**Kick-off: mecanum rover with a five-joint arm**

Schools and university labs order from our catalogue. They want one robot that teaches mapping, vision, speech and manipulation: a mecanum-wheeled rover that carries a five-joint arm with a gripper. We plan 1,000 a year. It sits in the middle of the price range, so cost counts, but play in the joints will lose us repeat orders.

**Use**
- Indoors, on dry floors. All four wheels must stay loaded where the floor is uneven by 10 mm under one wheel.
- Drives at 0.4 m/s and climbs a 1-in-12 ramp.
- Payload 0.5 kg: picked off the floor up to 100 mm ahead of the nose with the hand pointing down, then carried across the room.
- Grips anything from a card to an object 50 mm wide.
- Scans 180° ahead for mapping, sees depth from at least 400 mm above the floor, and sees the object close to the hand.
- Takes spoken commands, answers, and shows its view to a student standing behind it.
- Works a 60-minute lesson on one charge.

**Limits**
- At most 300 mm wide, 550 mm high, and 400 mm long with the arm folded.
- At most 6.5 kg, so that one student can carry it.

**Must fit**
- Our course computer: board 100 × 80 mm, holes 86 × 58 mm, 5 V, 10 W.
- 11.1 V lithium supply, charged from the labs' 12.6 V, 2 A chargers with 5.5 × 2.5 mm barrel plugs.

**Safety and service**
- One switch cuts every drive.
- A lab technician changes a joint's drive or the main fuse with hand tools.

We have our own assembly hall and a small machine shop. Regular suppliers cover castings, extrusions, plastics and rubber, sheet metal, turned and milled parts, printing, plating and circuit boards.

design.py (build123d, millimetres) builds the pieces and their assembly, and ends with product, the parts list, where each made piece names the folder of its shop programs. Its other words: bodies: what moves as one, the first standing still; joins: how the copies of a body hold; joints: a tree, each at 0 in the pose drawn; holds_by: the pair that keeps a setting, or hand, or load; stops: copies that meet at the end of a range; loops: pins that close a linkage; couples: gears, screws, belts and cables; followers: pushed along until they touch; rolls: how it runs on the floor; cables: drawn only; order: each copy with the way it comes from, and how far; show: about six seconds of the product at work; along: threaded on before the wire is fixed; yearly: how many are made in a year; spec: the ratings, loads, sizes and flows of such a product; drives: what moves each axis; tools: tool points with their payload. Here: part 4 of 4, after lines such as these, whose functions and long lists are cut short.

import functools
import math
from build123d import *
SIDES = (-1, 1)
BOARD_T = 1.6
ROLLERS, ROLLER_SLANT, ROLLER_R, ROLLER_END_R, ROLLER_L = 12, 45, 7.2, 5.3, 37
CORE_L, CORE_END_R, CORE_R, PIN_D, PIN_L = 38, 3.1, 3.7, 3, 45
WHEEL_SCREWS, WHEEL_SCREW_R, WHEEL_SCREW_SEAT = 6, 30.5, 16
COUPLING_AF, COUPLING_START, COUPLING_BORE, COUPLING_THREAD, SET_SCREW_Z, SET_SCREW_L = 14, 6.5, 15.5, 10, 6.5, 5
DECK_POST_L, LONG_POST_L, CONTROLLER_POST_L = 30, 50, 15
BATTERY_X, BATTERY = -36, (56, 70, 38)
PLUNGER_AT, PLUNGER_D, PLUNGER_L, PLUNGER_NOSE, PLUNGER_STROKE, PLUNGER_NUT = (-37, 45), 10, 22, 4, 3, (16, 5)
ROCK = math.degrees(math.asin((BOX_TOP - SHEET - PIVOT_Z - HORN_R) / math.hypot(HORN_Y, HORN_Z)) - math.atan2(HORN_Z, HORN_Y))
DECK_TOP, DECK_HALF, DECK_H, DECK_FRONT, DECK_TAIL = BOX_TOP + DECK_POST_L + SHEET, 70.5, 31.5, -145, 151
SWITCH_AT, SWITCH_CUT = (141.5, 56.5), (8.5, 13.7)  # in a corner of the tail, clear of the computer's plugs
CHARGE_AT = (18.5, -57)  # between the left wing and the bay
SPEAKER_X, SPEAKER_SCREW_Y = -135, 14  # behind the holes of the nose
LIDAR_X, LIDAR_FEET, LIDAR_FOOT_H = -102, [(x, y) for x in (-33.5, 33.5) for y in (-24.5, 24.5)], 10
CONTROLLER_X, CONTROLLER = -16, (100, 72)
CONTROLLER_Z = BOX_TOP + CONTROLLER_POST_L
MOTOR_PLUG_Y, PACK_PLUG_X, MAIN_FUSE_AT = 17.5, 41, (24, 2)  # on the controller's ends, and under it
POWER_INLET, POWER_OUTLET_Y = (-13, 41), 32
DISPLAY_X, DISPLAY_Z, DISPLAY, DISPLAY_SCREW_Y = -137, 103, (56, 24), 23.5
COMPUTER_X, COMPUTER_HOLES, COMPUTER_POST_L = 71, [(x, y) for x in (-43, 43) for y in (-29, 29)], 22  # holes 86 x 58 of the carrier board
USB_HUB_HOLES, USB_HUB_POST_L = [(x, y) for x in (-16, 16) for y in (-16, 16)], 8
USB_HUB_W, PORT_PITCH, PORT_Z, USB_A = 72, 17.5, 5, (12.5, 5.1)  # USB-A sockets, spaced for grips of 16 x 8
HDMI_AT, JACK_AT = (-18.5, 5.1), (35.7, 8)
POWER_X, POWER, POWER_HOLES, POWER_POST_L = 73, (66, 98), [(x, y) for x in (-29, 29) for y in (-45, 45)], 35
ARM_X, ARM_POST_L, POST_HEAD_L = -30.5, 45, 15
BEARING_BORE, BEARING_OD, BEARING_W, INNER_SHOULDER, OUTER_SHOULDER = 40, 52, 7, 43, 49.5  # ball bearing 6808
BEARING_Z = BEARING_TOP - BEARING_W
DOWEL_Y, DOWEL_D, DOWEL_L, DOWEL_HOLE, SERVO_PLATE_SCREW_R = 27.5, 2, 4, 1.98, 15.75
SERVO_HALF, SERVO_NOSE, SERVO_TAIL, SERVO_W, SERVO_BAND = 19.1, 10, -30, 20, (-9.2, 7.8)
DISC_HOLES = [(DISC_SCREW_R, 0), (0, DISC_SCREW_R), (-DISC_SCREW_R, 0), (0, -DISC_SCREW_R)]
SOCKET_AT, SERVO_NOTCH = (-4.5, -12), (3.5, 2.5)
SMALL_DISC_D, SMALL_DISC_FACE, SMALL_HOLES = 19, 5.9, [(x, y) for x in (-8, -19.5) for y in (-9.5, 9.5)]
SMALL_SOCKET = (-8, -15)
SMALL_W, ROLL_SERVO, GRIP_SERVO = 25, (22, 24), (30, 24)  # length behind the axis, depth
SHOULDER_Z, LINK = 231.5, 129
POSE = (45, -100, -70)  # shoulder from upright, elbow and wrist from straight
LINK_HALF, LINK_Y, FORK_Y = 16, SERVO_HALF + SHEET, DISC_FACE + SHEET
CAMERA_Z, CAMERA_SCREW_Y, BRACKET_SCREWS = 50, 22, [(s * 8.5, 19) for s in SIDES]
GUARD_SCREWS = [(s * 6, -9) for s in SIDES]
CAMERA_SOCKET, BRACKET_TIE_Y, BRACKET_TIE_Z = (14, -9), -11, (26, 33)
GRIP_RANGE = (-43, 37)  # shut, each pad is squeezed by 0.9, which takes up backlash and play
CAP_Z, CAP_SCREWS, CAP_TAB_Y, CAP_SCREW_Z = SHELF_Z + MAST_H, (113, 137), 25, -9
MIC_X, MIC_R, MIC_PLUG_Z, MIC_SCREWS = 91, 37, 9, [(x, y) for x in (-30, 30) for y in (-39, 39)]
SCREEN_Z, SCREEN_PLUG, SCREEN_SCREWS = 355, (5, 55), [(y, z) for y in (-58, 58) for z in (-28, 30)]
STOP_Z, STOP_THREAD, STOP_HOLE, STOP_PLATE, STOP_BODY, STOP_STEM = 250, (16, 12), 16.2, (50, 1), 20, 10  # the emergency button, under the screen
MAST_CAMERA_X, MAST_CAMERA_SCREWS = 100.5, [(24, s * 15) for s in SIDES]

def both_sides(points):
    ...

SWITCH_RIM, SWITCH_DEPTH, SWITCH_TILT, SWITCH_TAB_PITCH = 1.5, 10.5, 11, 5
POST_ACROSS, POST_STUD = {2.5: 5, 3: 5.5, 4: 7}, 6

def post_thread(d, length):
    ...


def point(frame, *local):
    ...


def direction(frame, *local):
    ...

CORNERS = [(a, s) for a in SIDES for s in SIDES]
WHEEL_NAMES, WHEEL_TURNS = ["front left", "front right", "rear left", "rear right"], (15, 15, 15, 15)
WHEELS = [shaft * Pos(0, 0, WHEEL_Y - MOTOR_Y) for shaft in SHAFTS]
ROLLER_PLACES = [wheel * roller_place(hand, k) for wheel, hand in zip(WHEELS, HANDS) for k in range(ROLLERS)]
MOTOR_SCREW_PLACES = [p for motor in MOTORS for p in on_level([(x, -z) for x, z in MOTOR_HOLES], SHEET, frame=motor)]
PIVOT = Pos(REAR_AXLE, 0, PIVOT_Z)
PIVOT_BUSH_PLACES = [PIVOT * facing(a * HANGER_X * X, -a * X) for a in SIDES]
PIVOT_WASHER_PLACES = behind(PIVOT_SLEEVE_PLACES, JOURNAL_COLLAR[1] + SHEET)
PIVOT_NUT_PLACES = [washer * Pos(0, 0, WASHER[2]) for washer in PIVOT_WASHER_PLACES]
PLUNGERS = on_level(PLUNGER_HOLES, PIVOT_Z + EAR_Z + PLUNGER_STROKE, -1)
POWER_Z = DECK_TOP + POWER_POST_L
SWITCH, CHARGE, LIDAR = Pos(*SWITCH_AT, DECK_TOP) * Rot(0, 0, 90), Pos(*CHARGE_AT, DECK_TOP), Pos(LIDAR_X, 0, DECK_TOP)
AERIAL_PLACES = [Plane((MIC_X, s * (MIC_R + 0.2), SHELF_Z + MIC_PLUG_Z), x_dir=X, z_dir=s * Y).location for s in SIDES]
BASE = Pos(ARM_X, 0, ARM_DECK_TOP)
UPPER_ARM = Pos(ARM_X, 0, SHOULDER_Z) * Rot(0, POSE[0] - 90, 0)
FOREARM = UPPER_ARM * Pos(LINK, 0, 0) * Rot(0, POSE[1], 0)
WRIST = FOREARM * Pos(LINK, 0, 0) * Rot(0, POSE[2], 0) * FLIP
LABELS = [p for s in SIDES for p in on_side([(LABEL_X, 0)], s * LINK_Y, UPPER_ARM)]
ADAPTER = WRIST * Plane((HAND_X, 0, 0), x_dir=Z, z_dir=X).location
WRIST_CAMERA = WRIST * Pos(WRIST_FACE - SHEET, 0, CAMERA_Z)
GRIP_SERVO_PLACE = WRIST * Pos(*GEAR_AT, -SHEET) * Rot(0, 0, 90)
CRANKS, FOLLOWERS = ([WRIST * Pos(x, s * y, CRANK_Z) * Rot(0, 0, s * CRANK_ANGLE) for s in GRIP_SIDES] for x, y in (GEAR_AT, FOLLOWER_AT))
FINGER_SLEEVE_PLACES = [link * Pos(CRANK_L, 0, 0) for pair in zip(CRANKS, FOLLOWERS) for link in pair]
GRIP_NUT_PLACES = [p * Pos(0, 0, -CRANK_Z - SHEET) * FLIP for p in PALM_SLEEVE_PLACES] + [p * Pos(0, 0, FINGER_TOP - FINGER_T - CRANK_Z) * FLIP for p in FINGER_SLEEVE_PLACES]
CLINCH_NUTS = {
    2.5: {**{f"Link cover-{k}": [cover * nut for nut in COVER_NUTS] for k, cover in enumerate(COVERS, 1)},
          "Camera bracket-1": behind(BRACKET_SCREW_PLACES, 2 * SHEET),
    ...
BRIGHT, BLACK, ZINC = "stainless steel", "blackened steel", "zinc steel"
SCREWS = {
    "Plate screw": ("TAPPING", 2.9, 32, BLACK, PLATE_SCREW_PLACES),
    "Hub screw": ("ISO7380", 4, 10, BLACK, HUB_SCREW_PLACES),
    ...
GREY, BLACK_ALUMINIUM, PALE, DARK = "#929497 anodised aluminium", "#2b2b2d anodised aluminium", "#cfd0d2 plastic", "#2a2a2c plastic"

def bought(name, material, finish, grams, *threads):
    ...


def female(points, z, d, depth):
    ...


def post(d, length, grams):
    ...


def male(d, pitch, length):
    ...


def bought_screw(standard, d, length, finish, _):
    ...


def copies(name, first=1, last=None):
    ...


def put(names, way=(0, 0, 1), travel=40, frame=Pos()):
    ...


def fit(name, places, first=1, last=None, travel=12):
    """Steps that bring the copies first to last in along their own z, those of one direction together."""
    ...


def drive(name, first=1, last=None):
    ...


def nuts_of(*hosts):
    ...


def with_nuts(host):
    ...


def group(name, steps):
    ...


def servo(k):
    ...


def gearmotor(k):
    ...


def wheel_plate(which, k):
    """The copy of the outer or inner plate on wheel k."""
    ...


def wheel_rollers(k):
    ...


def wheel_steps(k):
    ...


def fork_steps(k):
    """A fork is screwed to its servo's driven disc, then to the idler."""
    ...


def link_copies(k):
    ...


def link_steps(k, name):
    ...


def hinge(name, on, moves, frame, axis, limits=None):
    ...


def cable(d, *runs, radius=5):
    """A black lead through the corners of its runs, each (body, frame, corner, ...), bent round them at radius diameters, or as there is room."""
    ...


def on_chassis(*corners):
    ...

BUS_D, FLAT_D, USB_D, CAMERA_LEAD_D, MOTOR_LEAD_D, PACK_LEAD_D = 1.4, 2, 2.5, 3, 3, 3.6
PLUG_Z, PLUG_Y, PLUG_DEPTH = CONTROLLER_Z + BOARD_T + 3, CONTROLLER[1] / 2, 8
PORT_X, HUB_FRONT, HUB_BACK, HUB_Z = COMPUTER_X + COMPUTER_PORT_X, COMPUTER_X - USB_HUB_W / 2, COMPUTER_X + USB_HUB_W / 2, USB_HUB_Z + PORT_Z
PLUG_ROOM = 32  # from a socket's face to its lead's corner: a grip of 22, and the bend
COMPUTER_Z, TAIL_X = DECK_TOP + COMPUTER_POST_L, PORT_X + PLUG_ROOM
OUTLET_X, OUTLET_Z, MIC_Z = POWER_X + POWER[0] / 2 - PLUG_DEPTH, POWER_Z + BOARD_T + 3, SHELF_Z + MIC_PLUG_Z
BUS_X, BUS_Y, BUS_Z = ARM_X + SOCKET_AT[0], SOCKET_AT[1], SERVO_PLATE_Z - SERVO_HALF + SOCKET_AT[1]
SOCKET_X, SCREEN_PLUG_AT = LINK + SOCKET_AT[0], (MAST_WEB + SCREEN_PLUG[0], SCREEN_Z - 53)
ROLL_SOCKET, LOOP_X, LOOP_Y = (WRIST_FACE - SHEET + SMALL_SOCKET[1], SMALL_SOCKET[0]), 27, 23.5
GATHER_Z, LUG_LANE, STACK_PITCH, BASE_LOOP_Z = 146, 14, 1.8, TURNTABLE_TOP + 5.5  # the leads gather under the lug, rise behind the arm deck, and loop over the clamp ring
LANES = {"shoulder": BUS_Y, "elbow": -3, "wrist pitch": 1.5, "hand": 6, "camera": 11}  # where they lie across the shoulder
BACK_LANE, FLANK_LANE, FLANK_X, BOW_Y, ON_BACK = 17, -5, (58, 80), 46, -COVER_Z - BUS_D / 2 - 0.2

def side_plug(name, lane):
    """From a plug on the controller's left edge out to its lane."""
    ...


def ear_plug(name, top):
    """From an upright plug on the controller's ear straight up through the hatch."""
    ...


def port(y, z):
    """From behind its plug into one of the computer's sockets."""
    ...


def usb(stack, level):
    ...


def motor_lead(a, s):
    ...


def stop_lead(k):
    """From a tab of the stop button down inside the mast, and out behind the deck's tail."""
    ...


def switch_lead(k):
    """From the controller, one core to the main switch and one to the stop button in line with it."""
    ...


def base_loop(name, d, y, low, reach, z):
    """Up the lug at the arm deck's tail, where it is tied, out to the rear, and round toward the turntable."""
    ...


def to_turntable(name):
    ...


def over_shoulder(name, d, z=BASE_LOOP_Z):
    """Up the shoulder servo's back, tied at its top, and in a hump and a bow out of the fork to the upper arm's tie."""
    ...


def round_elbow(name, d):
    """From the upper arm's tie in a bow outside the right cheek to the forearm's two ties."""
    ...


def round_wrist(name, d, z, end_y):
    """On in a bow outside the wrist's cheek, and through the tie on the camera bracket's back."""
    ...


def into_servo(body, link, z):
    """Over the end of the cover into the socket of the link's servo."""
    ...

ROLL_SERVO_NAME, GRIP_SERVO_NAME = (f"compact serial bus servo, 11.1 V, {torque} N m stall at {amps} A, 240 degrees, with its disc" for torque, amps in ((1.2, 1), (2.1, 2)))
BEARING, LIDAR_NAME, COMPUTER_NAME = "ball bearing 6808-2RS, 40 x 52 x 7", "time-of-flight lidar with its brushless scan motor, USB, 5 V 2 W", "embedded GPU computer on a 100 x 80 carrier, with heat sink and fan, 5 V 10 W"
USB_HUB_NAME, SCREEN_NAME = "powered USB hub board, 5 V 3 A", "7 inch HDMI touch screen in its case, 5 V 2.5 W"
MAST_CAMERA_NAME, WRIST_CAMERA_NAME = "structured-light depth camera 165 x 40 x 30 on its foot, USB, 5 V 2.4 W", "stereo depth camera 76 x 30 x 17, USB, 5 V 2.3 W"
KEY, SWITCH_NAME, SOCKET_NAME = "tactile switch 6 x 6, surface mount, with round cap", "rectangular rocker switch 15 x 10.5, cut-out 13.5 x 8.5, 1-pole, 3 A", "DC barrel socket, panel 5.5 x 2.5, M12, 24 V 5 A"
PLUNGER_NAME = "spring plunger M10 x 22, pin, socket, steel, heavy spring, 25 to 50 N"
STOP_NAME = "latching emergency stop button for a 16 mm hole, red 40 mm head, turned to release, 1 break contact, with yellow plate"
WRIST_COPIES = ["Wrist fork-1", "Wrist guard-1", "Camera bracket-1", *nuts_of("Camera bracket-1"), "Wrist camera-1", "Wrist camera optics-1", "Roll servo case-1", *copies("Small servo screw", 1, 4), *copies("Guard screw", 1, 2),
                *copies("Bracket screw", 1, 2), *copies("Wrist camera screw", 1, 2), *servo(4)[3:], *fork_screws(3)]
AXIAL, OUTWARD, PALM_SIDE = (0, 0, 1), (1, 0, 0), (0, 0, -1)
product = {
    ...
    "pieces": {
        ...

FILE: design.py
        "Roll servo case": bought(ROLL_SERVO_NAME, "pa6, glass-filled", DARK, 33, female(SMALL_HOLES, 0, 2, -5),
                                  [{"male": False, "d": 2, "pitch": 0.4, "from": [-ROLL_SERVO[0], y, z], "to": [5 - ROLL_SERVO[0], y, z]} for y, z in GUARD_SCREWS]),
        "Roll servo output": bought(ROLL_SERVO_NAME, "aluminium", BLACK_ALUMINIUM, 4, female(DISC_HOLES, SMALL_DISC_FACE, 2, -3.5)),
        "Grip servo case": bought(GRIP_SERVO_NAME, "pa6, glass-filled", DARK, 42, female(SMALL_HOLES, 0, 2, -5)),
        "Grip servo output": bought(GRIP_SERVO_NAME, "aluminium", BLACK_ALUMINIUM, 4, female(DISC_HOLES, SMALL_DISC_FACE, 2, -3.5)),
        "Bearing outer ring": bought(BEARING, "bearing steel", "ground steel", 21),
        "Bearing inner ring": bought(BEARING, "bearing steel", "ground steel", 12),
        "Battery": bought("lithium battery pack 11.1 V 6000 mAh, 30 A, with protection board, thermistor and XT60 lead", "lithium cells", "#24409a plastic", 330),
        "Lidar": bought(LIDAR_NAME, "ABS", DARK, 120),
        "Lidar head": bought(LIDAR_NAME, "ABS", "#1d1d1f plastic", 70),
        "Computer": bought(COMPUTER_NAME, "FR4", "#2c5a26 paint", 62),
        "Computer ports": bought(COMPUTER_NAME, "steel", "nickel", 22),
        "Computer heat sink": bought(COMPUTER_NAME, "aluminium", BLACK_ALUMINIUM, 55),
        "Computer fan": bought(COMPUTER_NAME, "pbt", DARK, 17),
        "USB hub": bought(USB_HUB_NAME, "FR4", "black paint", 22),
        "USB hub sockets": bought(USB_HUB_NAME, "steel", "nickel", 20),
        "Speaker": bought("boxed USB loudspeaker 70 x 30, 5 V 2 W", "ABS", DARK, 28, female(both_sides([(0, SPEAKER_SCREW_Y)]), 0, 3, -6)),
        "Microphone array": bought("far-field array of six microphones with sound card, USB, 5 V 1 W", "ABS", DARK, 90, female(MIC_SCREWS, 0, 3, 6)),
        "Aerial": bought("self-adhesive Wi-Fi aerial 20 x 9, on its coaxial lead", "polyimide", "black plastic", 0.5),
        "Screen": bought(SCREEN_NAME, "ABS", DARK, 320, female(SCREEN_SCREWS, 0, 2.5, 6)),
        "Screen ribbon": bought(SCREEN_NAME, "PET", "#e4e2de plastic", 4),
        "Mast camera": bought(MAST_CAMERA_NAME, "ABS", "#333335 plastic", 300, female(MAST_CAMERA_SCREWS, 0, 3, 6)),
        "Mast camera lens": bought(MAST_CAMERA_NAME, "glass", "#7d84a0 plastic", 1),
        "Wrist camera": bought(WRIST_CAMERA_NAME, "aluminium", "#3a3a3c paint", 48, [{"male": False, "d": 3, "pitch": 0.5, "from": [0, s * CAMERA_SCREW_Y, 0], "to": [6, s * CAMERA_SCREW_Y, 0]} for s in SIDES]),
        "Wrist camera optics": bought(WRIST_CAMERA_NAME, "glass", "#77787c plastic", 4),
        "Display": bought("OLED display module 38 x 14, I2C, 3.3 V", "glass", "#1d1d1f plastic", 3),
        "Key": bought(KEY, "pa66", DARK, 0.2),
        "Key cap": bought(KEY, "ABS", DARK, 0.1),
        "Main switch": bought(SWITCH_NAME, "pa66", "black plastic", 1.4),
        "Main switch rocker": bought(SWITCH_NAME, "pa66", "black plastic", 0.5),
        "Charge socket": bought(SOCKET_NAME, "pa6, glass-filled", "black plastic", 2, [{"male": True, "d": 12, "pitch": 1, "from": [0, 0, -14], "to": [0, 0, 0]}]),
        "Charge socket contacts": bought(SOCKET_NAME, "brass, nickel-plated", "nickel", 0.5),
        "Charge socket nut": bought(SOCKET_NAME, "brass, nickel-plated", "nickel", 2, [{"male": False, "d": 12, "pitch": 1, "from": [0, 0, -6.3], "to": [0, 0, -2]}]),
        "Stop plate": bought(STOP_NAME, "ABS", "#f2c200 plastic", 2),
        "Stop button": bought(STOP_NAME, "pa66", "black plastic", 8, [{"male": True, "d": STOP_THREAD[0], "pitch": 1, "from": [0, 0, -STOP_THREAD[1]], "to": [0, 0, 0]}]),
        "Stop button head": bought(STOP_NAME, "ABS", "#c8201e plastic", 12),
        "Stop button nut": bought(STOP_NAME, "pa66", "black plastic", 1, [{"male": False, "d": STOP_THREAD[0], "pitch": 1, "from": [0, 0, 0], "to": [0, 0, 4]}]),
        "Arm label": bought("self-adhesive warning label 28 x 28: keep hands from under the arm, lay it down before switching off", "PET", "#f2c200 plastic", 0.2),
        "Grommet": bought("rubber grommet for a 25 mm hole, 25 x 19, 2 mm panel", "rubber", "black rubber", 3),
        "Plunger": bought(PLUNGER_NAME, "mild steel", BLACK, 8.4, male(PLUNGER_D, 1.5, PLUNGER_L)),
        "Plunger pin": bought(PLUNGER_NAME, "hardened steel", "hardened steel", 0.8),
        "Battery foam": bought("self-adhesive EPDM foam strip 24 x 3, cut 60 long", "foam", "black rubber", 0.6),
        "Motor screw": bought("button head screw M3 x 5 with captive spring washer", "stainless steel", BRIGHT, 0.5, male(3, 0.5, 4.5)),
        "Pivot bush": bought("flanged sintered bush 6 x 10 x 6, flange 14 x 2", "sintered bronze", "brass", 3),
        "Arm post head": bought(f"hexagon standoff M3 x {POST_HEAD_L}, male-female, 5.5 across flats, aluminium", "aluminium", BLACK_ALUMINIUM, 1, male(3, 0.5, POST_STUD),
                                female([(0, 0)], POST_HEAD_L, 3, -post_thread(3, POST_HEAD_L))),
        "Deck post": post(4, DECK_POST_L, 9), "Long post": post(3, LONG_POST_L, 10), "Arm post": post(3, ARM_POST_L, 9), "Controller post": post(3, CONTROLLER_POST_L, 2.5),
        "Power board post": post(3, POWER_POST_L, 7), "Computer post": post(2.5, COMPUTER_POST_L, 3.4), "USB hub post": {"bought": f"STANDOFF M2.5x{USB_HUB_POST_L}"},
        "Pivot washer": {"bought": "ISO7089 M4"}, "Pivot nut": {"bought": "ISO10511 M4"}, "Grip nut": {"bought": "ISO10511 M3"}, **{f"Clinch nut M{d}": {"bought": f"CLINCH M{d}"} for d in CLINCH_NUTS},
        "Set screw": {"bought": f"ISO4026 M4x{SET_SCREW_L}"}, "Roller pin": {"bought": f"ISO2338 {PIN_D}x{PIN_L}"},
        "Housing dowel": {"bought": f"ISO2338 {DOWEL_D}x{DOWEL_L}"}, "Plunger nut": {"bought": f"ISO4035 M{PLUNGER_D}"},
        **{name: bought_screw(*entry) for name, entry in SCREWS.items()},
    },
    "bodies": {
        "chassis": ["Motor box-1"],
        "rear axle": ["Axle carrier-1", *(copy for part in ("sleeve", "screw", "washer", "nut") for copy in copies(f"Pivot {part}", 1, 2)), *copies("Gearmotor", 3, 4), *copies("Motor screw", 9, 16)],
        **{f"{name} wheel": [f"Gearmotor shaft-{k}", f"Coupling-{k}", f"Set screw-{k}", f"Hub-{k}", f"Hub screw-{k}", wheel_plate("Outer", k), wheel_plate("Inner", k),
                             *copies("Plate screw", (k - 1) * WHEEL_SCREWS + 1, k * WHEEL_SCREWS), *(f"Roller pin-{n}" for n in wheel_rollers(k))] for k, name in enumerate(WHEEL_NAMES, 1)},
        **{f"roller {n}": [f"Roller tyre-{n}", f"Roller core-{n}"] for n in range(1, 4 * ROLLERS + 1)},
        **{f"plunger {k}": [f"Plunger pin-{k}"] for k in (1, 2)},
        "lidar head": ["Lidar head-1"],
        "rocker": ["Main switch rocker-1"],
        "turntable": ["Turntable-1", "Bearing inner ring-1", "Bearing retainer-1", "Base servo output-1", "Shoulder bracket-1", *copies("Base disc screw", 1, 4), *copies("Turntable screw", 1, 4),
                      *servo(2)[:3], *copies("Servo screw", 4, 8), "Idler screw-1"],
        "upper arm": [*link_copies(1), *copies("Arm label", 1, 2)],
        "forearm": link_copies(2),
        "wrist": WRIST_COPIES,
        "hand": ["Palm-1", "Roll servo output-1", "Hand adapter-1", "Grip servo case-1", *copies("Adapter screw", 1, 4), *copies("Palm screw", 1, 2), *copies("Small servo screw", 5, 8),
                 *copies("Palm sleeve", 1, 3), *copies("Grip screw", 1, 3), *copies("Grip nut", 1, 3)],
        "crank 1": ["Drive crank-1", "Grip servo output-1", *copies("Crank screw", 1, 2)],
        "crank 2": ["Idler crank-1"],
        **{f"follower {k}": [f"Follower-{k}"] for k in (1, 2)},
        **{f"finger {k}": [f"Finger-{k}", f"Finger pad-{k}", *copies("Finger sleeve", 2 * k - 1, 2 * k), *copies("Grip screw", 2 * k + 2, 2 * k + 3), *copies("Grip nut", 2 * k + 2, 2 * k + 3)] for k in (1, 2)},
    },
    "joins": [
        *([nut, host, "press"] for host in [*CLINCH_NUTS[2.5], *CLINCH_NUTS[3]] for nut in nuts_of(host)),  # clinched
        *([standoff, "Deck-1", "press"] for standoff in copies("USB hub post", 1, 4)),  # clinched
        ["Housing dowel-1", "Bearing foot-1", "press"],
        ["Battery foam-1", "Battery clamp-1", "glue"],
        ["Stop button head-1", "Stop button-1", "press"],
        *([f"Arm label-{k}", f"Link side {side}-1", "glue"] for k, side in ((1, "idler"), (2, "drive"))),
        *([f"Pivot bush-{k}", f"Axle hanger-{k}", "press"] for k in (1, 2)),
        *([f"Roller tyre-{n}", f"Roller core-{n}", "overmould"] for n in range(1, 4 * ROLLERS + 1)),
        *([f"Finger pad-{k}", f"Finger-{k}", "glue"] for k in (1, 2)),
        *([part, "Display board-1", "solder"] for part in ("Display-1", "Key-1", "Key-2")),
        *([aerial, "Microphone array-1", "glue"] for aerial in copies("Aerial", 1, 2)),
        ["USB hub sockets-1", "USB hub-1", "solder"],
        ["Main switch-1", "Deck-1", "snap"],
    ],
    "joints": [
        hinge("pendulum", "chassis", "rear axle", PIVOT, OUTWARD, (-ROCK, ROCK)),
        *({**hinge(f"plunger {k}", "chassis", f"plunger {k}", place, (0, 0, -1), (0, PLUNGER_STROKE)), "type": "slide"} for k, place in enumerate(PLUNGERS, 1)),
        {**hinge("main switch", "chassis", "rocker", SWITCH * Pos(0, 0, SWITCH_RIM / 2), (0, 1, 0), (0, 2 * SWITCH_TILT)), "holds_by": ["Main switch rocker-1", "Main switch-1"]},
        *(hinge(f"{name} wheel", "chassis" if a < 0 else "rear axle", f"{name} wheel", wheel, (0, 0, -s)) for name, wheel, (a, s) in zip(WHEEL_NAMES, WHEELS, CORNERS)),
        *(hinge(f"roller {n}", f"{name} wheel", f"roller {n}", ROLLER_PLACES[n - 1], AXIAL) for k, name in enumerate(WHEEL_NAMES, 1) for n in wheel_rollers(k)),
        hinge("lidar", "chassis", "lidar head", LIDAR * Pos(0, 0, 25), AXIAL),
        hinge("base", "chassis", "turntable", BASE * Pos(0, 0, BEARING_Z + BEARING_W / 2), AXIAL, (-120, 120)),
        hinge("shoulder", "turntable", "upper arm", UPPER_ARM, (0, 1, 0), (-90 - POSE[0], 90 - POSE[0])),
        hinge("elbow", "upper arm", "forearm", FOREARM, (0, 1, 0), (-120 - POSE[1], 120 - POSE[1])),
        hinge("wrist pitch", "forearm", "wrist", WRIST, (0, -1, 0), (-120 - POSE[2], 115 - POSE[2])),  # the servo has 120 each way; backward, the camera would meet the forearm at 117
        hinge("wrist roll", "wrist", "hand", ADAPTER, AXIAL, (-120, 120)),
        hinge("gripper", "hand", "crank 1", CRANKS[0], AXIAL, GRIP_RANGE),
        hinge("idler crank", "hand", "crank 2", CRANKS[1], AXIAL),
        *(hinge(f"follower {k}", "hand", f"follower {k}", FOLLOWERS[k - 1], AXIAL) for k in (1, 2)),
        *(hinge(f"knuckle {k}", f"crank {k}", f"finger {k}", FINGER_SLEEVE_PLACES[2 * k - 2], AXIAL) for k in (1, 2)),
    ],
    "stops": [{"joint": "pendulum", "at": s * ROCK, "between": ["Axle carrier-1", "Motor box-1"]} for s in SIDES],
    "followers": [{"joint": f"plunger {k}", "between": [f"Plunger pin-{k}", "Axle carrier-1"], "toward": -1} for k in (1, 2)],
    "loops": [{"between": [f"finger {k}", f"follower {k}"], "at": point(FINGER_SLEEVE_PLACES[2 * k - 1], 0, 0, 0), "axis": direction(WRIST, *AXIAL)} for k in (1, 2)],
    "couples": [{"follows": "idler crank", "drive": "gripper", "ratio": -1, "between": ["Idler crank-1", "Drive crank-1"]}],
    "rolls": {"along": [-1, 0, 0], "wheels": [[f"{name} wheel", *(f"Roller tyre-{n}" for n in wheel_rollers(k))] for k, name in enumerate(WHEEL_NAMES, 1)]},
    "drives": [  # a servo's peak is its stall torque; half of that is taken as rated
        *({"joint": f"{name} wheel", "by": gearmotor(k), "rated": 0.35, "peak": 1.2, "speed": 600} for k, name in enumerate(WHEEL_NAMES, 1)),
        *({"joint": name, "by": [servo(k)[0], servo(k)[3]], "rated": 1.7, "peak": 3.4, "speed": 330} for k, name in enumerate(("base", "shoulder", "elbow", "wrist pitch"), 1)),
        {"joint": "wrist roll", "by": ["Roll servo case-1", "Roll servo output-1"], "rated": 0.6, "peak": 1.2, "speed": 300},
        {"joint": "gripper", "by": ["Grip servo case-1", "Grip servo output-1"], "rated": 1, "peak": 2.1, "speed": 330},
        {"joint": "lidar", "by": ["Lidar-1", "Lidar head-1"], "rated": 0.003, "peak": 0.01, "speed": 3600},
    ],
    # The shoulder holds the payload for good to a reach of 180 mm, and briefly to the floor pick's 225 (65% of stall), beyond which the controller's program doesn't let it go. Stretched out it is at stall, and holds 0.1 kg for good
    "tools": [{"on": "Palm-1", "at": point(WRIST, 151, 0, 0), "payload_kg": 0.5}],
    # Rails. 11.1 V, 30 A: pack -> 2.5 mm2 lead -> XT60 plug J1 -> 30 A blade fuse F1 -> MOSFET Q1 -> controller. Plug and fuse hang under the board and are pulled from below; the controller's other fuses reset themselves.
    #   The main switch and the stop button, in line on J2, carry only Q1's gate current. Either cuts every drive. With all drives at stall the rail gives 4 x 2.9 + 15 + 3 = 29.6 A.
    #   Wheel motors, 3 A at stall: a DRV8871 each (set to 2.9 A), with the encoder (3.3 V, to a timer) on one six-way lead, J3 to J6.
    #   Servos, 11.1 V, with the one data line: J7 base, J8 shoulder, J9 elbow, J10 wrist pitch, 3 A each at stall; J11 wrist roll and on to the gripper, 1 + 2 A.
    #     Each has its own 3 A plug, flat three-core lead (0.34 mm2) and 3.3 A fuse. Each servo reads its own potentiometer; none has a brake.
    #   J12, 3 A, fused 5 A -> two-core lead, pin for pin, plus on pin 1 at both ends -> J1 of the power board. 5 V, 4 A: computer and its fan; its ports feed the two cameras and the microphones. 5 V, 3 A: hub, which feeds lidar, screen and speaker.
    #   J7 to J12 and the USB socket J15 stand upright under the deck's hatch, and are plugged from above with the robot whole. A TVS array, U8, guards J15's data lines.
    #   Charge socket (12.6 V, 2 A) -> J13 -> 2.6 A fuse -> Schottky diode -> F1 -> pack: the socket's pin is dead, and the pack charges with the switch off.
    #   3.3 V, 0.3 A on the controller: processor, inertial sensor, buzzer, and display and keys on J14.
    "cables": [
        cable(PACK_LEAD_D, on_chassis((BATTERY_X + BATTERY[0] / 2, 25, 55), *((CONTROLLER_X + PACK_PLUG_X, y, z) for y, z in ((25, 55), (0, 55), (0, CONTROLLER_Z))))),  # pack, flat twin
        cable(FLAT_D, on_chassis(*side_plug("charge", -48), (42, -48, PLUG_Z), (42, CHARGE_AT[1], 93), (*CHARGE_AT, 93), (*CHARGE_AT, DECK_TOP - 18))),  # charging
        *(switch_lead(k) for k in (0, 1)),
        cable(BUS_D, on_chassis(*stop_lead(1), *((x, SWITCH_AT[1] + SWITCH_TAB_PITCH, z) for x, z in ((TAIL_X, 96), (SWITCH_AT[0], 96), (SWITCH_AT[0], DECK_TOP - 16))))),  # stop button to main switch
        *(motor_lead(a, s) for a, s in CORNERS),
        cable(BUS_D, on_chassis((CONTROLLER_X - CONTROLLER[0] / 2, 0, PLUG_Z), (-85, 0, PLUG_Z), (-115, 0, DISPLAY_Z), (DISPLAY_X, 0, DISPLAY_Z))),  # display and keys
        cable(FLAT_D, on_chassis(*ear_plug("power", 179), *((POWER_X + POWER_INLET[0], POWER_INLET[1], z) for z in (179, POWER_Z + BOARD_T)))),  # power board
        cable(FLAT_D, on_chassis((OUTLET_X, POWER_OUTLET_Y, OUTLET_Z), (120, POWER_OUTLET_Y, OUTLET_Z), (TAIL_X, JACK_AT[0], 166), *port(*JACK_AT))),  # computer's supply
        cable(FLAT_D, on_chassis((OUTLET_X, -POWER_OUTLET_Y, OUTLET_Z), (132, -POWER_OUTLET_Y, OUTLET_Z), *((HUB_BACK + x, y, HUB_Z) for x, y in ((PLUG_ROOM, -34), (PLUG_ROOM, -PORT_PITCH), (0, -PORT_PITCH))))),  # hub's supply
        cable(USB_D, on_chassis((HUB_BACK, 0, HUB_Z), (TAIL_X, 0, HUB_Z), *usb(0, 0))),  # hub to computer
        cable(FLAT_D, on_chassis(*ear_plug("USB", 142), (HUB_FRONT - PLUG_ROOM, 30, 142), *((HUB_FRONT - x, PORT_PITCH, HUB_Z) for x in (PLUG_ROOM, 0)))),  # controller to hub
        cable(USB_D, on_chassis((LIDAR_X + 37, 15, 133), (-18, 15, 133), (HUB_FRONT - PLUG_ROOM, 0, HUB_Z), (HUB_FRONT, 0, HUB_Z))),  # lidar
        cable(FLAT_D, on_chassis((SPEAKER_X, 35, 45), (SPEAKER_X, 46, 45), (-146, 63, 52), (-136, 63, 80), (-115, 63, 80), (-40, 51, 80), (-40, 51, 111), (5, 44, 111),
                                 (5, 44, 124), (-1, 30, 124), (-1, -PORT_PITCH, 124), *((HUB_FRONT - x, -PORT_PITCH, HUB_Z) for x in (PLUG_ROOM - 5, 0)))),  # speaker
        cable(USB_D, on_chassis((MIC_X + MIC_R, 0, MIC_Z), (TAIL_X, 0, MIC_Z), (TAIL_X, 12, 178), *usb(1, 1))),  # microphones
        cable(USB_D, on_chassis((123, -30, CAP_Z + 10), (123, -45, CAP_Z + 10), (123, -45, CAP_Z - 10), (140.5, -62.5, CAP_Z - 40), (140.5, -62.5, 215), (TAIL_X, -6, 185), *usb(0, 1))),  # mast camera
        cable(FLAT_D, on_chassis(*((SCREEN_PLUG_AT[0], -SCREEN_PLUG[1], z) for z in (SCREEN_PLUG_AT[1], 200)), (TAIL_X, HDMI_AT[0], 175), *port(*HDMI_AT))),
        cable(FLAT_D, on_chassis(*((SCREEN_PLUG_AT[0], SCREEN_PLUG[1], z) for z in (SCREEN_PLUG_AT[1], 200)), (TAIL_X, 44, 180), (TAIL_X, 44, HUB_Z),
                                 (HUB_BACK + PLUG_ROOM, PORT_PITCH, HUB_Z), (HUB_BACK, PORT_PITCH, HUB_Z))),  # touch and the screen's supply
        *(cable(1.1, on_chassis((MIC_X, s * (MIC_R + 0.6), MIC_Z), (MIC_X, s * 47, MIC_Z), (134.5, s * 47, MIC_Z), (134.5, s * 47, 176), (110, s * 47, 150), (108, s * 37, 150), (108, s * 37, COMPUTER_Z + BOARD_T))) for s in SIDES),  # aerials
        cable(BUS_D, on_chassis(*ear_plug("base", BUS_Z), (-8, 45, BUS_Z), (BUS_X, 32, BUS_Z), (BUS_X, SERVO_W / 2, BUS_Z))),  # base
        cable(BUS_D, to_turntable("shoulder"), ("turntable", Pos(ARM_X, BUS_Y, 0), (21, 0, BASE_LOOP_Z), *((x, 0, SHOULDER_Z + SOCKET_AT[0]) for x in (21, SERVO_W / 2)))),  # shoulder
        cable(BUS_D, to_turntable("elbow"), *over_shoulder("elbow", BUS_D), ("upper arm", UPPER_ARM, (94, LANES["elbow"], ON_BACK)), into_servo("upper arm", UPPER_ARM, ON_BACK)),  # elbow
        cable(BUS_D, to_turntable("wrist pitch"), *over_shoulder("wrist pitch", BUS_D), *round_elbow("wrist pitch", BUS_D),
              ("forearm", FOREARM, (90, LINK_Y + 2, ON_BACK - 1), (96, 8, ON_BACK)), into_servo("forearm", FOREARM, ON_BACK)),  # wrist pitch
        cable(BUS_D, to_turntable("hand"), *over_shoulder("hand", BUS_D), *round_elbow("hand", BUS_D), *round_wrist("hand", BUS_D, BRACKET_TIE_Z[0] + 2, 0),
              ("wrist", WRIST, (ROLL_SOCKET[0], LOOP_Y, 18), *((ROLL_SOCKET[0], y, ROLL_SOCKET[1]) for y in (LOOP_Y, SMALL_W / 2)))),  # wrist roll
        cable(BUS_D, ("wrist", WRIST, *((ROLL_SOCKET[0], y, ROLL_SOCKET[1]) for y in (-SMALL_W / 2, -LOOP_Y)), (ROLL_SOCKET[0], -LOOP_Y, 10), (LOOP_X, -LOOP_Y, 10), (LOOP_X, -LOOP_Y, -13), (42, -18, -13), (51, -17.5, -20), (62, -15, -20)),
              ("hand", GRIP_SERVO_PLACE, *((SMALL_SOCKET[0], y, SMALL_SOCKET[1]) for y in (24, SMALL_W / 2)))),  # on to the gripper
        cable(CAMERA_LEAD_D, on_chassis(*usb(1, 0)[::-1], (TAIL_X, 28, 178), (35.5, 28, 178), (35.5, 25, 156), *base_loop("camera", CAMERA_LEAD_D, LUG_LANE + 8, 156, 51, BASE_LOOP_Z + 5)),
              *over_shoulder("camera", CAMERA_LEAD_D, BASE_LOOP_Z + 5), *round_elbow("camera", CAMERA_LEAD_D), *round_wrist("camera", CAMERA_LEAD_D, BRACKET_TIE_Z[1] - 2.5, BRACKET_TIE_Y + 6),
              ("wrist", WRIST_CAMERA, *((-6, y, CAMERA_SOCKET[1]) for y in (CAMERA_SOCKET[0] - 6, CAMERA_SOCKET[0]))), radius=3.1),  # wrist camera, to an angled plug
    ],
    "order": [
        *with_nuts("Motor box-1"),
        *(put(grommet, travel=10) for grommet in copies("Grommet", 1, 3)),
        put(copies("Deck post", 1, 4)), *drive("Deck screw", 1, 4),
        put(copies("Long post", 1, 4), PALM_SIDE, 60), *drive("Belly screw", 1, 4),
        put(copies("Controller post", 1, 5)), *drive("Controller screw", 1, 5),
        *(group(f"plunger {k}", [{"put": [f"Plunger-{k}", f"Plunger pin-{k}"]}, put(f"Plunger nut-{k}", travel=15)]) for k in (1, 2)),
        put(["@plunger 1", "@plunger 2"], travel=15), put(copies("Plunger nut", 3, 4), PALM_SIDE, 15),
        *(put(gearmotor(k), PALM_SIDE, 50) for k in (1, 2)), *fit("Motor screw", MOTOR_SCREW_PLACES, 1, 8, 6),
        *(group(f"hanger {k}", [{"put": [f"Axle hanger-{k}"]}, *fit("Pivot bush", PIVOT_BUSH_PLACES, k, k), put(f"Pivot sleeve-{k}", frame=PIVOT_BUSH_PLACES[k - 1], travel=12)]) for k in (1, 2)),
        group("rear axle", [{"put": ["Axle carrier-1"]}, put("@hanger 1", (-1, 0, 0), 10), put("@hanger 2", OUTWARD, 10), *drive("Pivot screw"),
                            *fit("Pivot washer", PIVOT_WASHER_PLACES), *fit("Pivot nut", PIVOT_NUT_PLACES),
                            *(put(gearmotor(k), travel=60) for k in (3, 4)), *fit("Motor screw", MOTOR_SCREW_PLACES, 9, 16, 6)]),
        put("@rear axle", PALM_SIDE, 60), *drive("Hanger screw"),
        group("battery clamp", [{"put": ["Battery clamp-1"]}, put("Battery foam-1", PALM_SIDE, 45)]),
        group("belly", [*with_nuts("Belly cover-1"), put("Battery-1"), put("@battery clamp", travel=45), *drive("Clamp screw"), put("Speaker-1"), *drive("Speaker screw")]),
        put("@belly", PALM_SIDE, 50), *drive("Belly screw", 5, 8),
        put("Controller board-1"), *drive("Controller screw", 6, 10),
        group("display board", [{"put": ["Display board-1"]}, put("Display-1", (-1, 0, 0), 10), *(put([f"Key-{k}", f"Key cap-{k}"], (-1, 0, 0), 10) for k in (1, 2))]),
        group("display", [*with_nuts("Display bracket-1"), put("@display board", (-1, 0, 0), 10), *drive("Display screw")]),
        put("@display"), *drive("Display bracket screw"),
        *(group(f"wing {name}", with_nuts(f"Wing {name}-1")) for name in ("left", "right")),
        # The base joint is built on the bench, where the press backs the bearing's inner ring
        group("turntable", [{"put": ["Turntable-1"]}, put(["Bearing outer ring-1", "Bearing inner ring-1"], PALM_SIDE, 20), put("Bearing retainer-1", PALM_SIDE, 15),
                            put("Shoulder bracket-1", travel=10), *drive("Turntable screw")]),
        group("base servo", [{"put": servo(1)}, put("Servo plate-1", travel=15), *drive("Servo screw", 1, 3)]),
        group("base", [{"put": ["Bearing foot-1"]}, put("Housing dowel-1", PALM_SIDE, 10), put("Arm deck-1", PALM_SIDE, 10), put("@turntable", travel=20),
                       put("Bearing housing-1", travel=35), put("Clamp ring-1", travel=25), put(copies("Arm post head", 1, 4), PALM_SIDE, 10), *drive("Bearing screw"),
                       put("@base servo", PALM_SIDE, 30), *drive("Base disc screw"), *drive("Servo plate screw"), put(copies("Arm post", 1, 4), PALM_SIDE, 30)]),
        group("deck", [
            *with_nuts("Deck-1"), put(copies("USB hub post", 1, 4), PALM_SIDE, 10),
            put(["Main switch-1", "Main switch rocker-1"], travel=25), put(["Charge socket-1", "Charge socket contacts-1"], travel=25), put("Charge socket nut-1", PALM_SIDE, 20),
            put(copies("Power board post", 1, 4)), *drive("Post screw", 5, 8),
            put(copies("Computer post", 1, 4)), *drive("Computer screw", 1, 4),
            put(["Lidar-1", "Lidar head-1"], travel=55), *drive("Lidar screw"),
            put("@wing left", (0, -1, 0)), put("@wing right", (0, 1, 0)), *drive("Wing screw"),
            put("@base", travel=65), *drive("Post screw", 1, 4), *drive("Arm deck screw")]),
        # The leads of the motors, the display, the switch and the charge socket are plugged before the deck comes down; the stop button's two are joined to J2's plug and the switch by then, and hang out under the tail until the mast is on. All others are plugged later, through the deck's hatch
        {"put": ["@deck"], "path": [[-4, 0, 0], [0, 0, 45]]}, *drive("Deck screw", 5, 6), *drive("Tail screw"),
        put(["USB hub-1", "USB hub sockets-1"]), *drive("USB hub screw"),
        put(["Computer-1", "Computer ports-1", "Computer heat sink-1", "Computer fan-1"]), *drive("Computer screw", 5, 8),
        put("Power board-1"), *drive("Post screw", 9, 12),
        put(servo(2), travel=25), *drive("Servo screw", 4, 8),
        *link_steps(1, "upper arm"), *fit("Arm label", LABELS), *link_steps(2, "forearm"),
        group("camera bracket", with_nuts("Camera bracket-1")),
        group("wrist", [{"put": ["Wrist fork-1"]}, put("@camera bracket", travel=15, frame=WRIST), *drive("Bracket screw"),
                        put(["Roll servo case-1", "Roll servo output-1"], (-1, 0, 0), 80, WRIST), *drive("Small servo screw", 1, 4), put("Wrist guard-1", PALM_SIDE, 15, WRIST), *drive("Guard screw"),
                        put(["Wrist camera-1", "Wrist camera optics-1"], OUTWARD, 15, WRIST), *drive("Wrist camera screw"), put("Hand adapter-1", OUTWARD, 15, WRIST), *drive("Adapter screw")]),
        put("@wrist", OUTWARD, 45, WRIST), *fork_steps(3),
        *(group(f"finger {k}", [{"put": [f"Finger-{k}"]}, put(f"Finger pad-{k}", OUTWARD, 20, WRIST), put(copies("Finger sleeve", 2 * k - 1, 2 * k), travel=10, frame=WRIST)]) for k in (1, 2)),

        group("hand", [{"put": ["Palm-1"]}, put(["Grip servo case-1", "Grip servo output-1"], PALM_SIDE, 15, WRIST), *drive("Small servo screw", 5, 8),
                       put(copies("Palm sleeve", 1, 3), travel=10, frame=WRIST), put("Drive crank-1", travel=10, frame=WRIST), *drive("Crank screw"),
                       put("Idler crank-1", travel=10, frame=WRIST), put(copies("Follower", 1, 2), travel=10, frame=WRIST), put("Grip nut-1", (0, -1, 0), 16, WRIST),
                       *drive("Grip screw", 1, 3), *fit("Grip nut", GRIP_NUT_PLACES, 2, 3),
                       put(["@finger 1", "@finger 2"], PALM_SIDE, 15, WRIST), *drive("Grip screw", 4, 7), *fit("Grip nut", GRIP_NUT_PLACES, 4, 7)]),
        put("@hand", OUTWARD, 20, WRIST), *drive("Palm screw"),
        put("Bay side left-1", (0, -1, 0), 25), put("Bay side right-1", (0, 1, 0), 25), *drive("Bay screw"),
        group("mast cap", [*with_nuts("Mast cap-1"), put(["Mast camera-1", *copies("Mast camera lens", 1, 3)], travel=10), *drive("Mast camera screw")]),
        group("microphone", [{"put": ["Microphone array-1"]}, *fit("Aerial", AERIAL_PLACES)]),
        group("mast", [*with_nuts("Shelf-1"), put("Mast-1", travel=10), *drive("Mast screw"),
                       put(["Stop plate-1", "Stop button-1", "Stop button head-1"], OUTWARD, 30), put("Stop button nut-1", (-1, 0, 0), 30),
                       put("@microphone", (-1, 0, 0), 95), *drive("Microphone screw"),
                       put(["Screen-1", "Screen ribbon-1"], OUTWARD, 10), *drive("Screen screw"), put("@mast cap", travel=20), *drive("Cap screw")]),
        {"put": ["@mast"], "path": [[0, 0, 20], [120, 0, 0]]}, *drive("Shelf screw"),
        *(step for k in (1, 2, 3, 4) for step in wheel_steps(k)),
    ],
    "show": [
        {"move": {"roll": 250, "lidar": 720}, "seconds": 1.2},
        {"move": {"shoulder": -115, "elbow": 40, "wrist pitch": 20, "gripper": 30}, "seconds": 1.4},
        {"move": {"gripper": -20}, "seconds": 0.5},
        {"move": {"shoulder": -55, "elbow": 50, "wrist pitch": 30}, "seconds": 1},
        {"move": {"base": 90, "wrist roll": 90}, "seconds": 1},
        {"move": {"shoulder": -110, "elbow": 40, "wrist pitch": 15}, "seconds": 0.9},
        {"move": {"gripper": 25}, "seconds": 0.4},
        {"move": {"base": 0, "shoulder": 0, "elbow": 0, "wrist pitch": 0, "wrist roll": 0, "gripper": 0}, "seconds": 1.4},
    ],
    "spec": {"grams": 5500, "size": [None, 252, 497], "volts": 11.1},
}
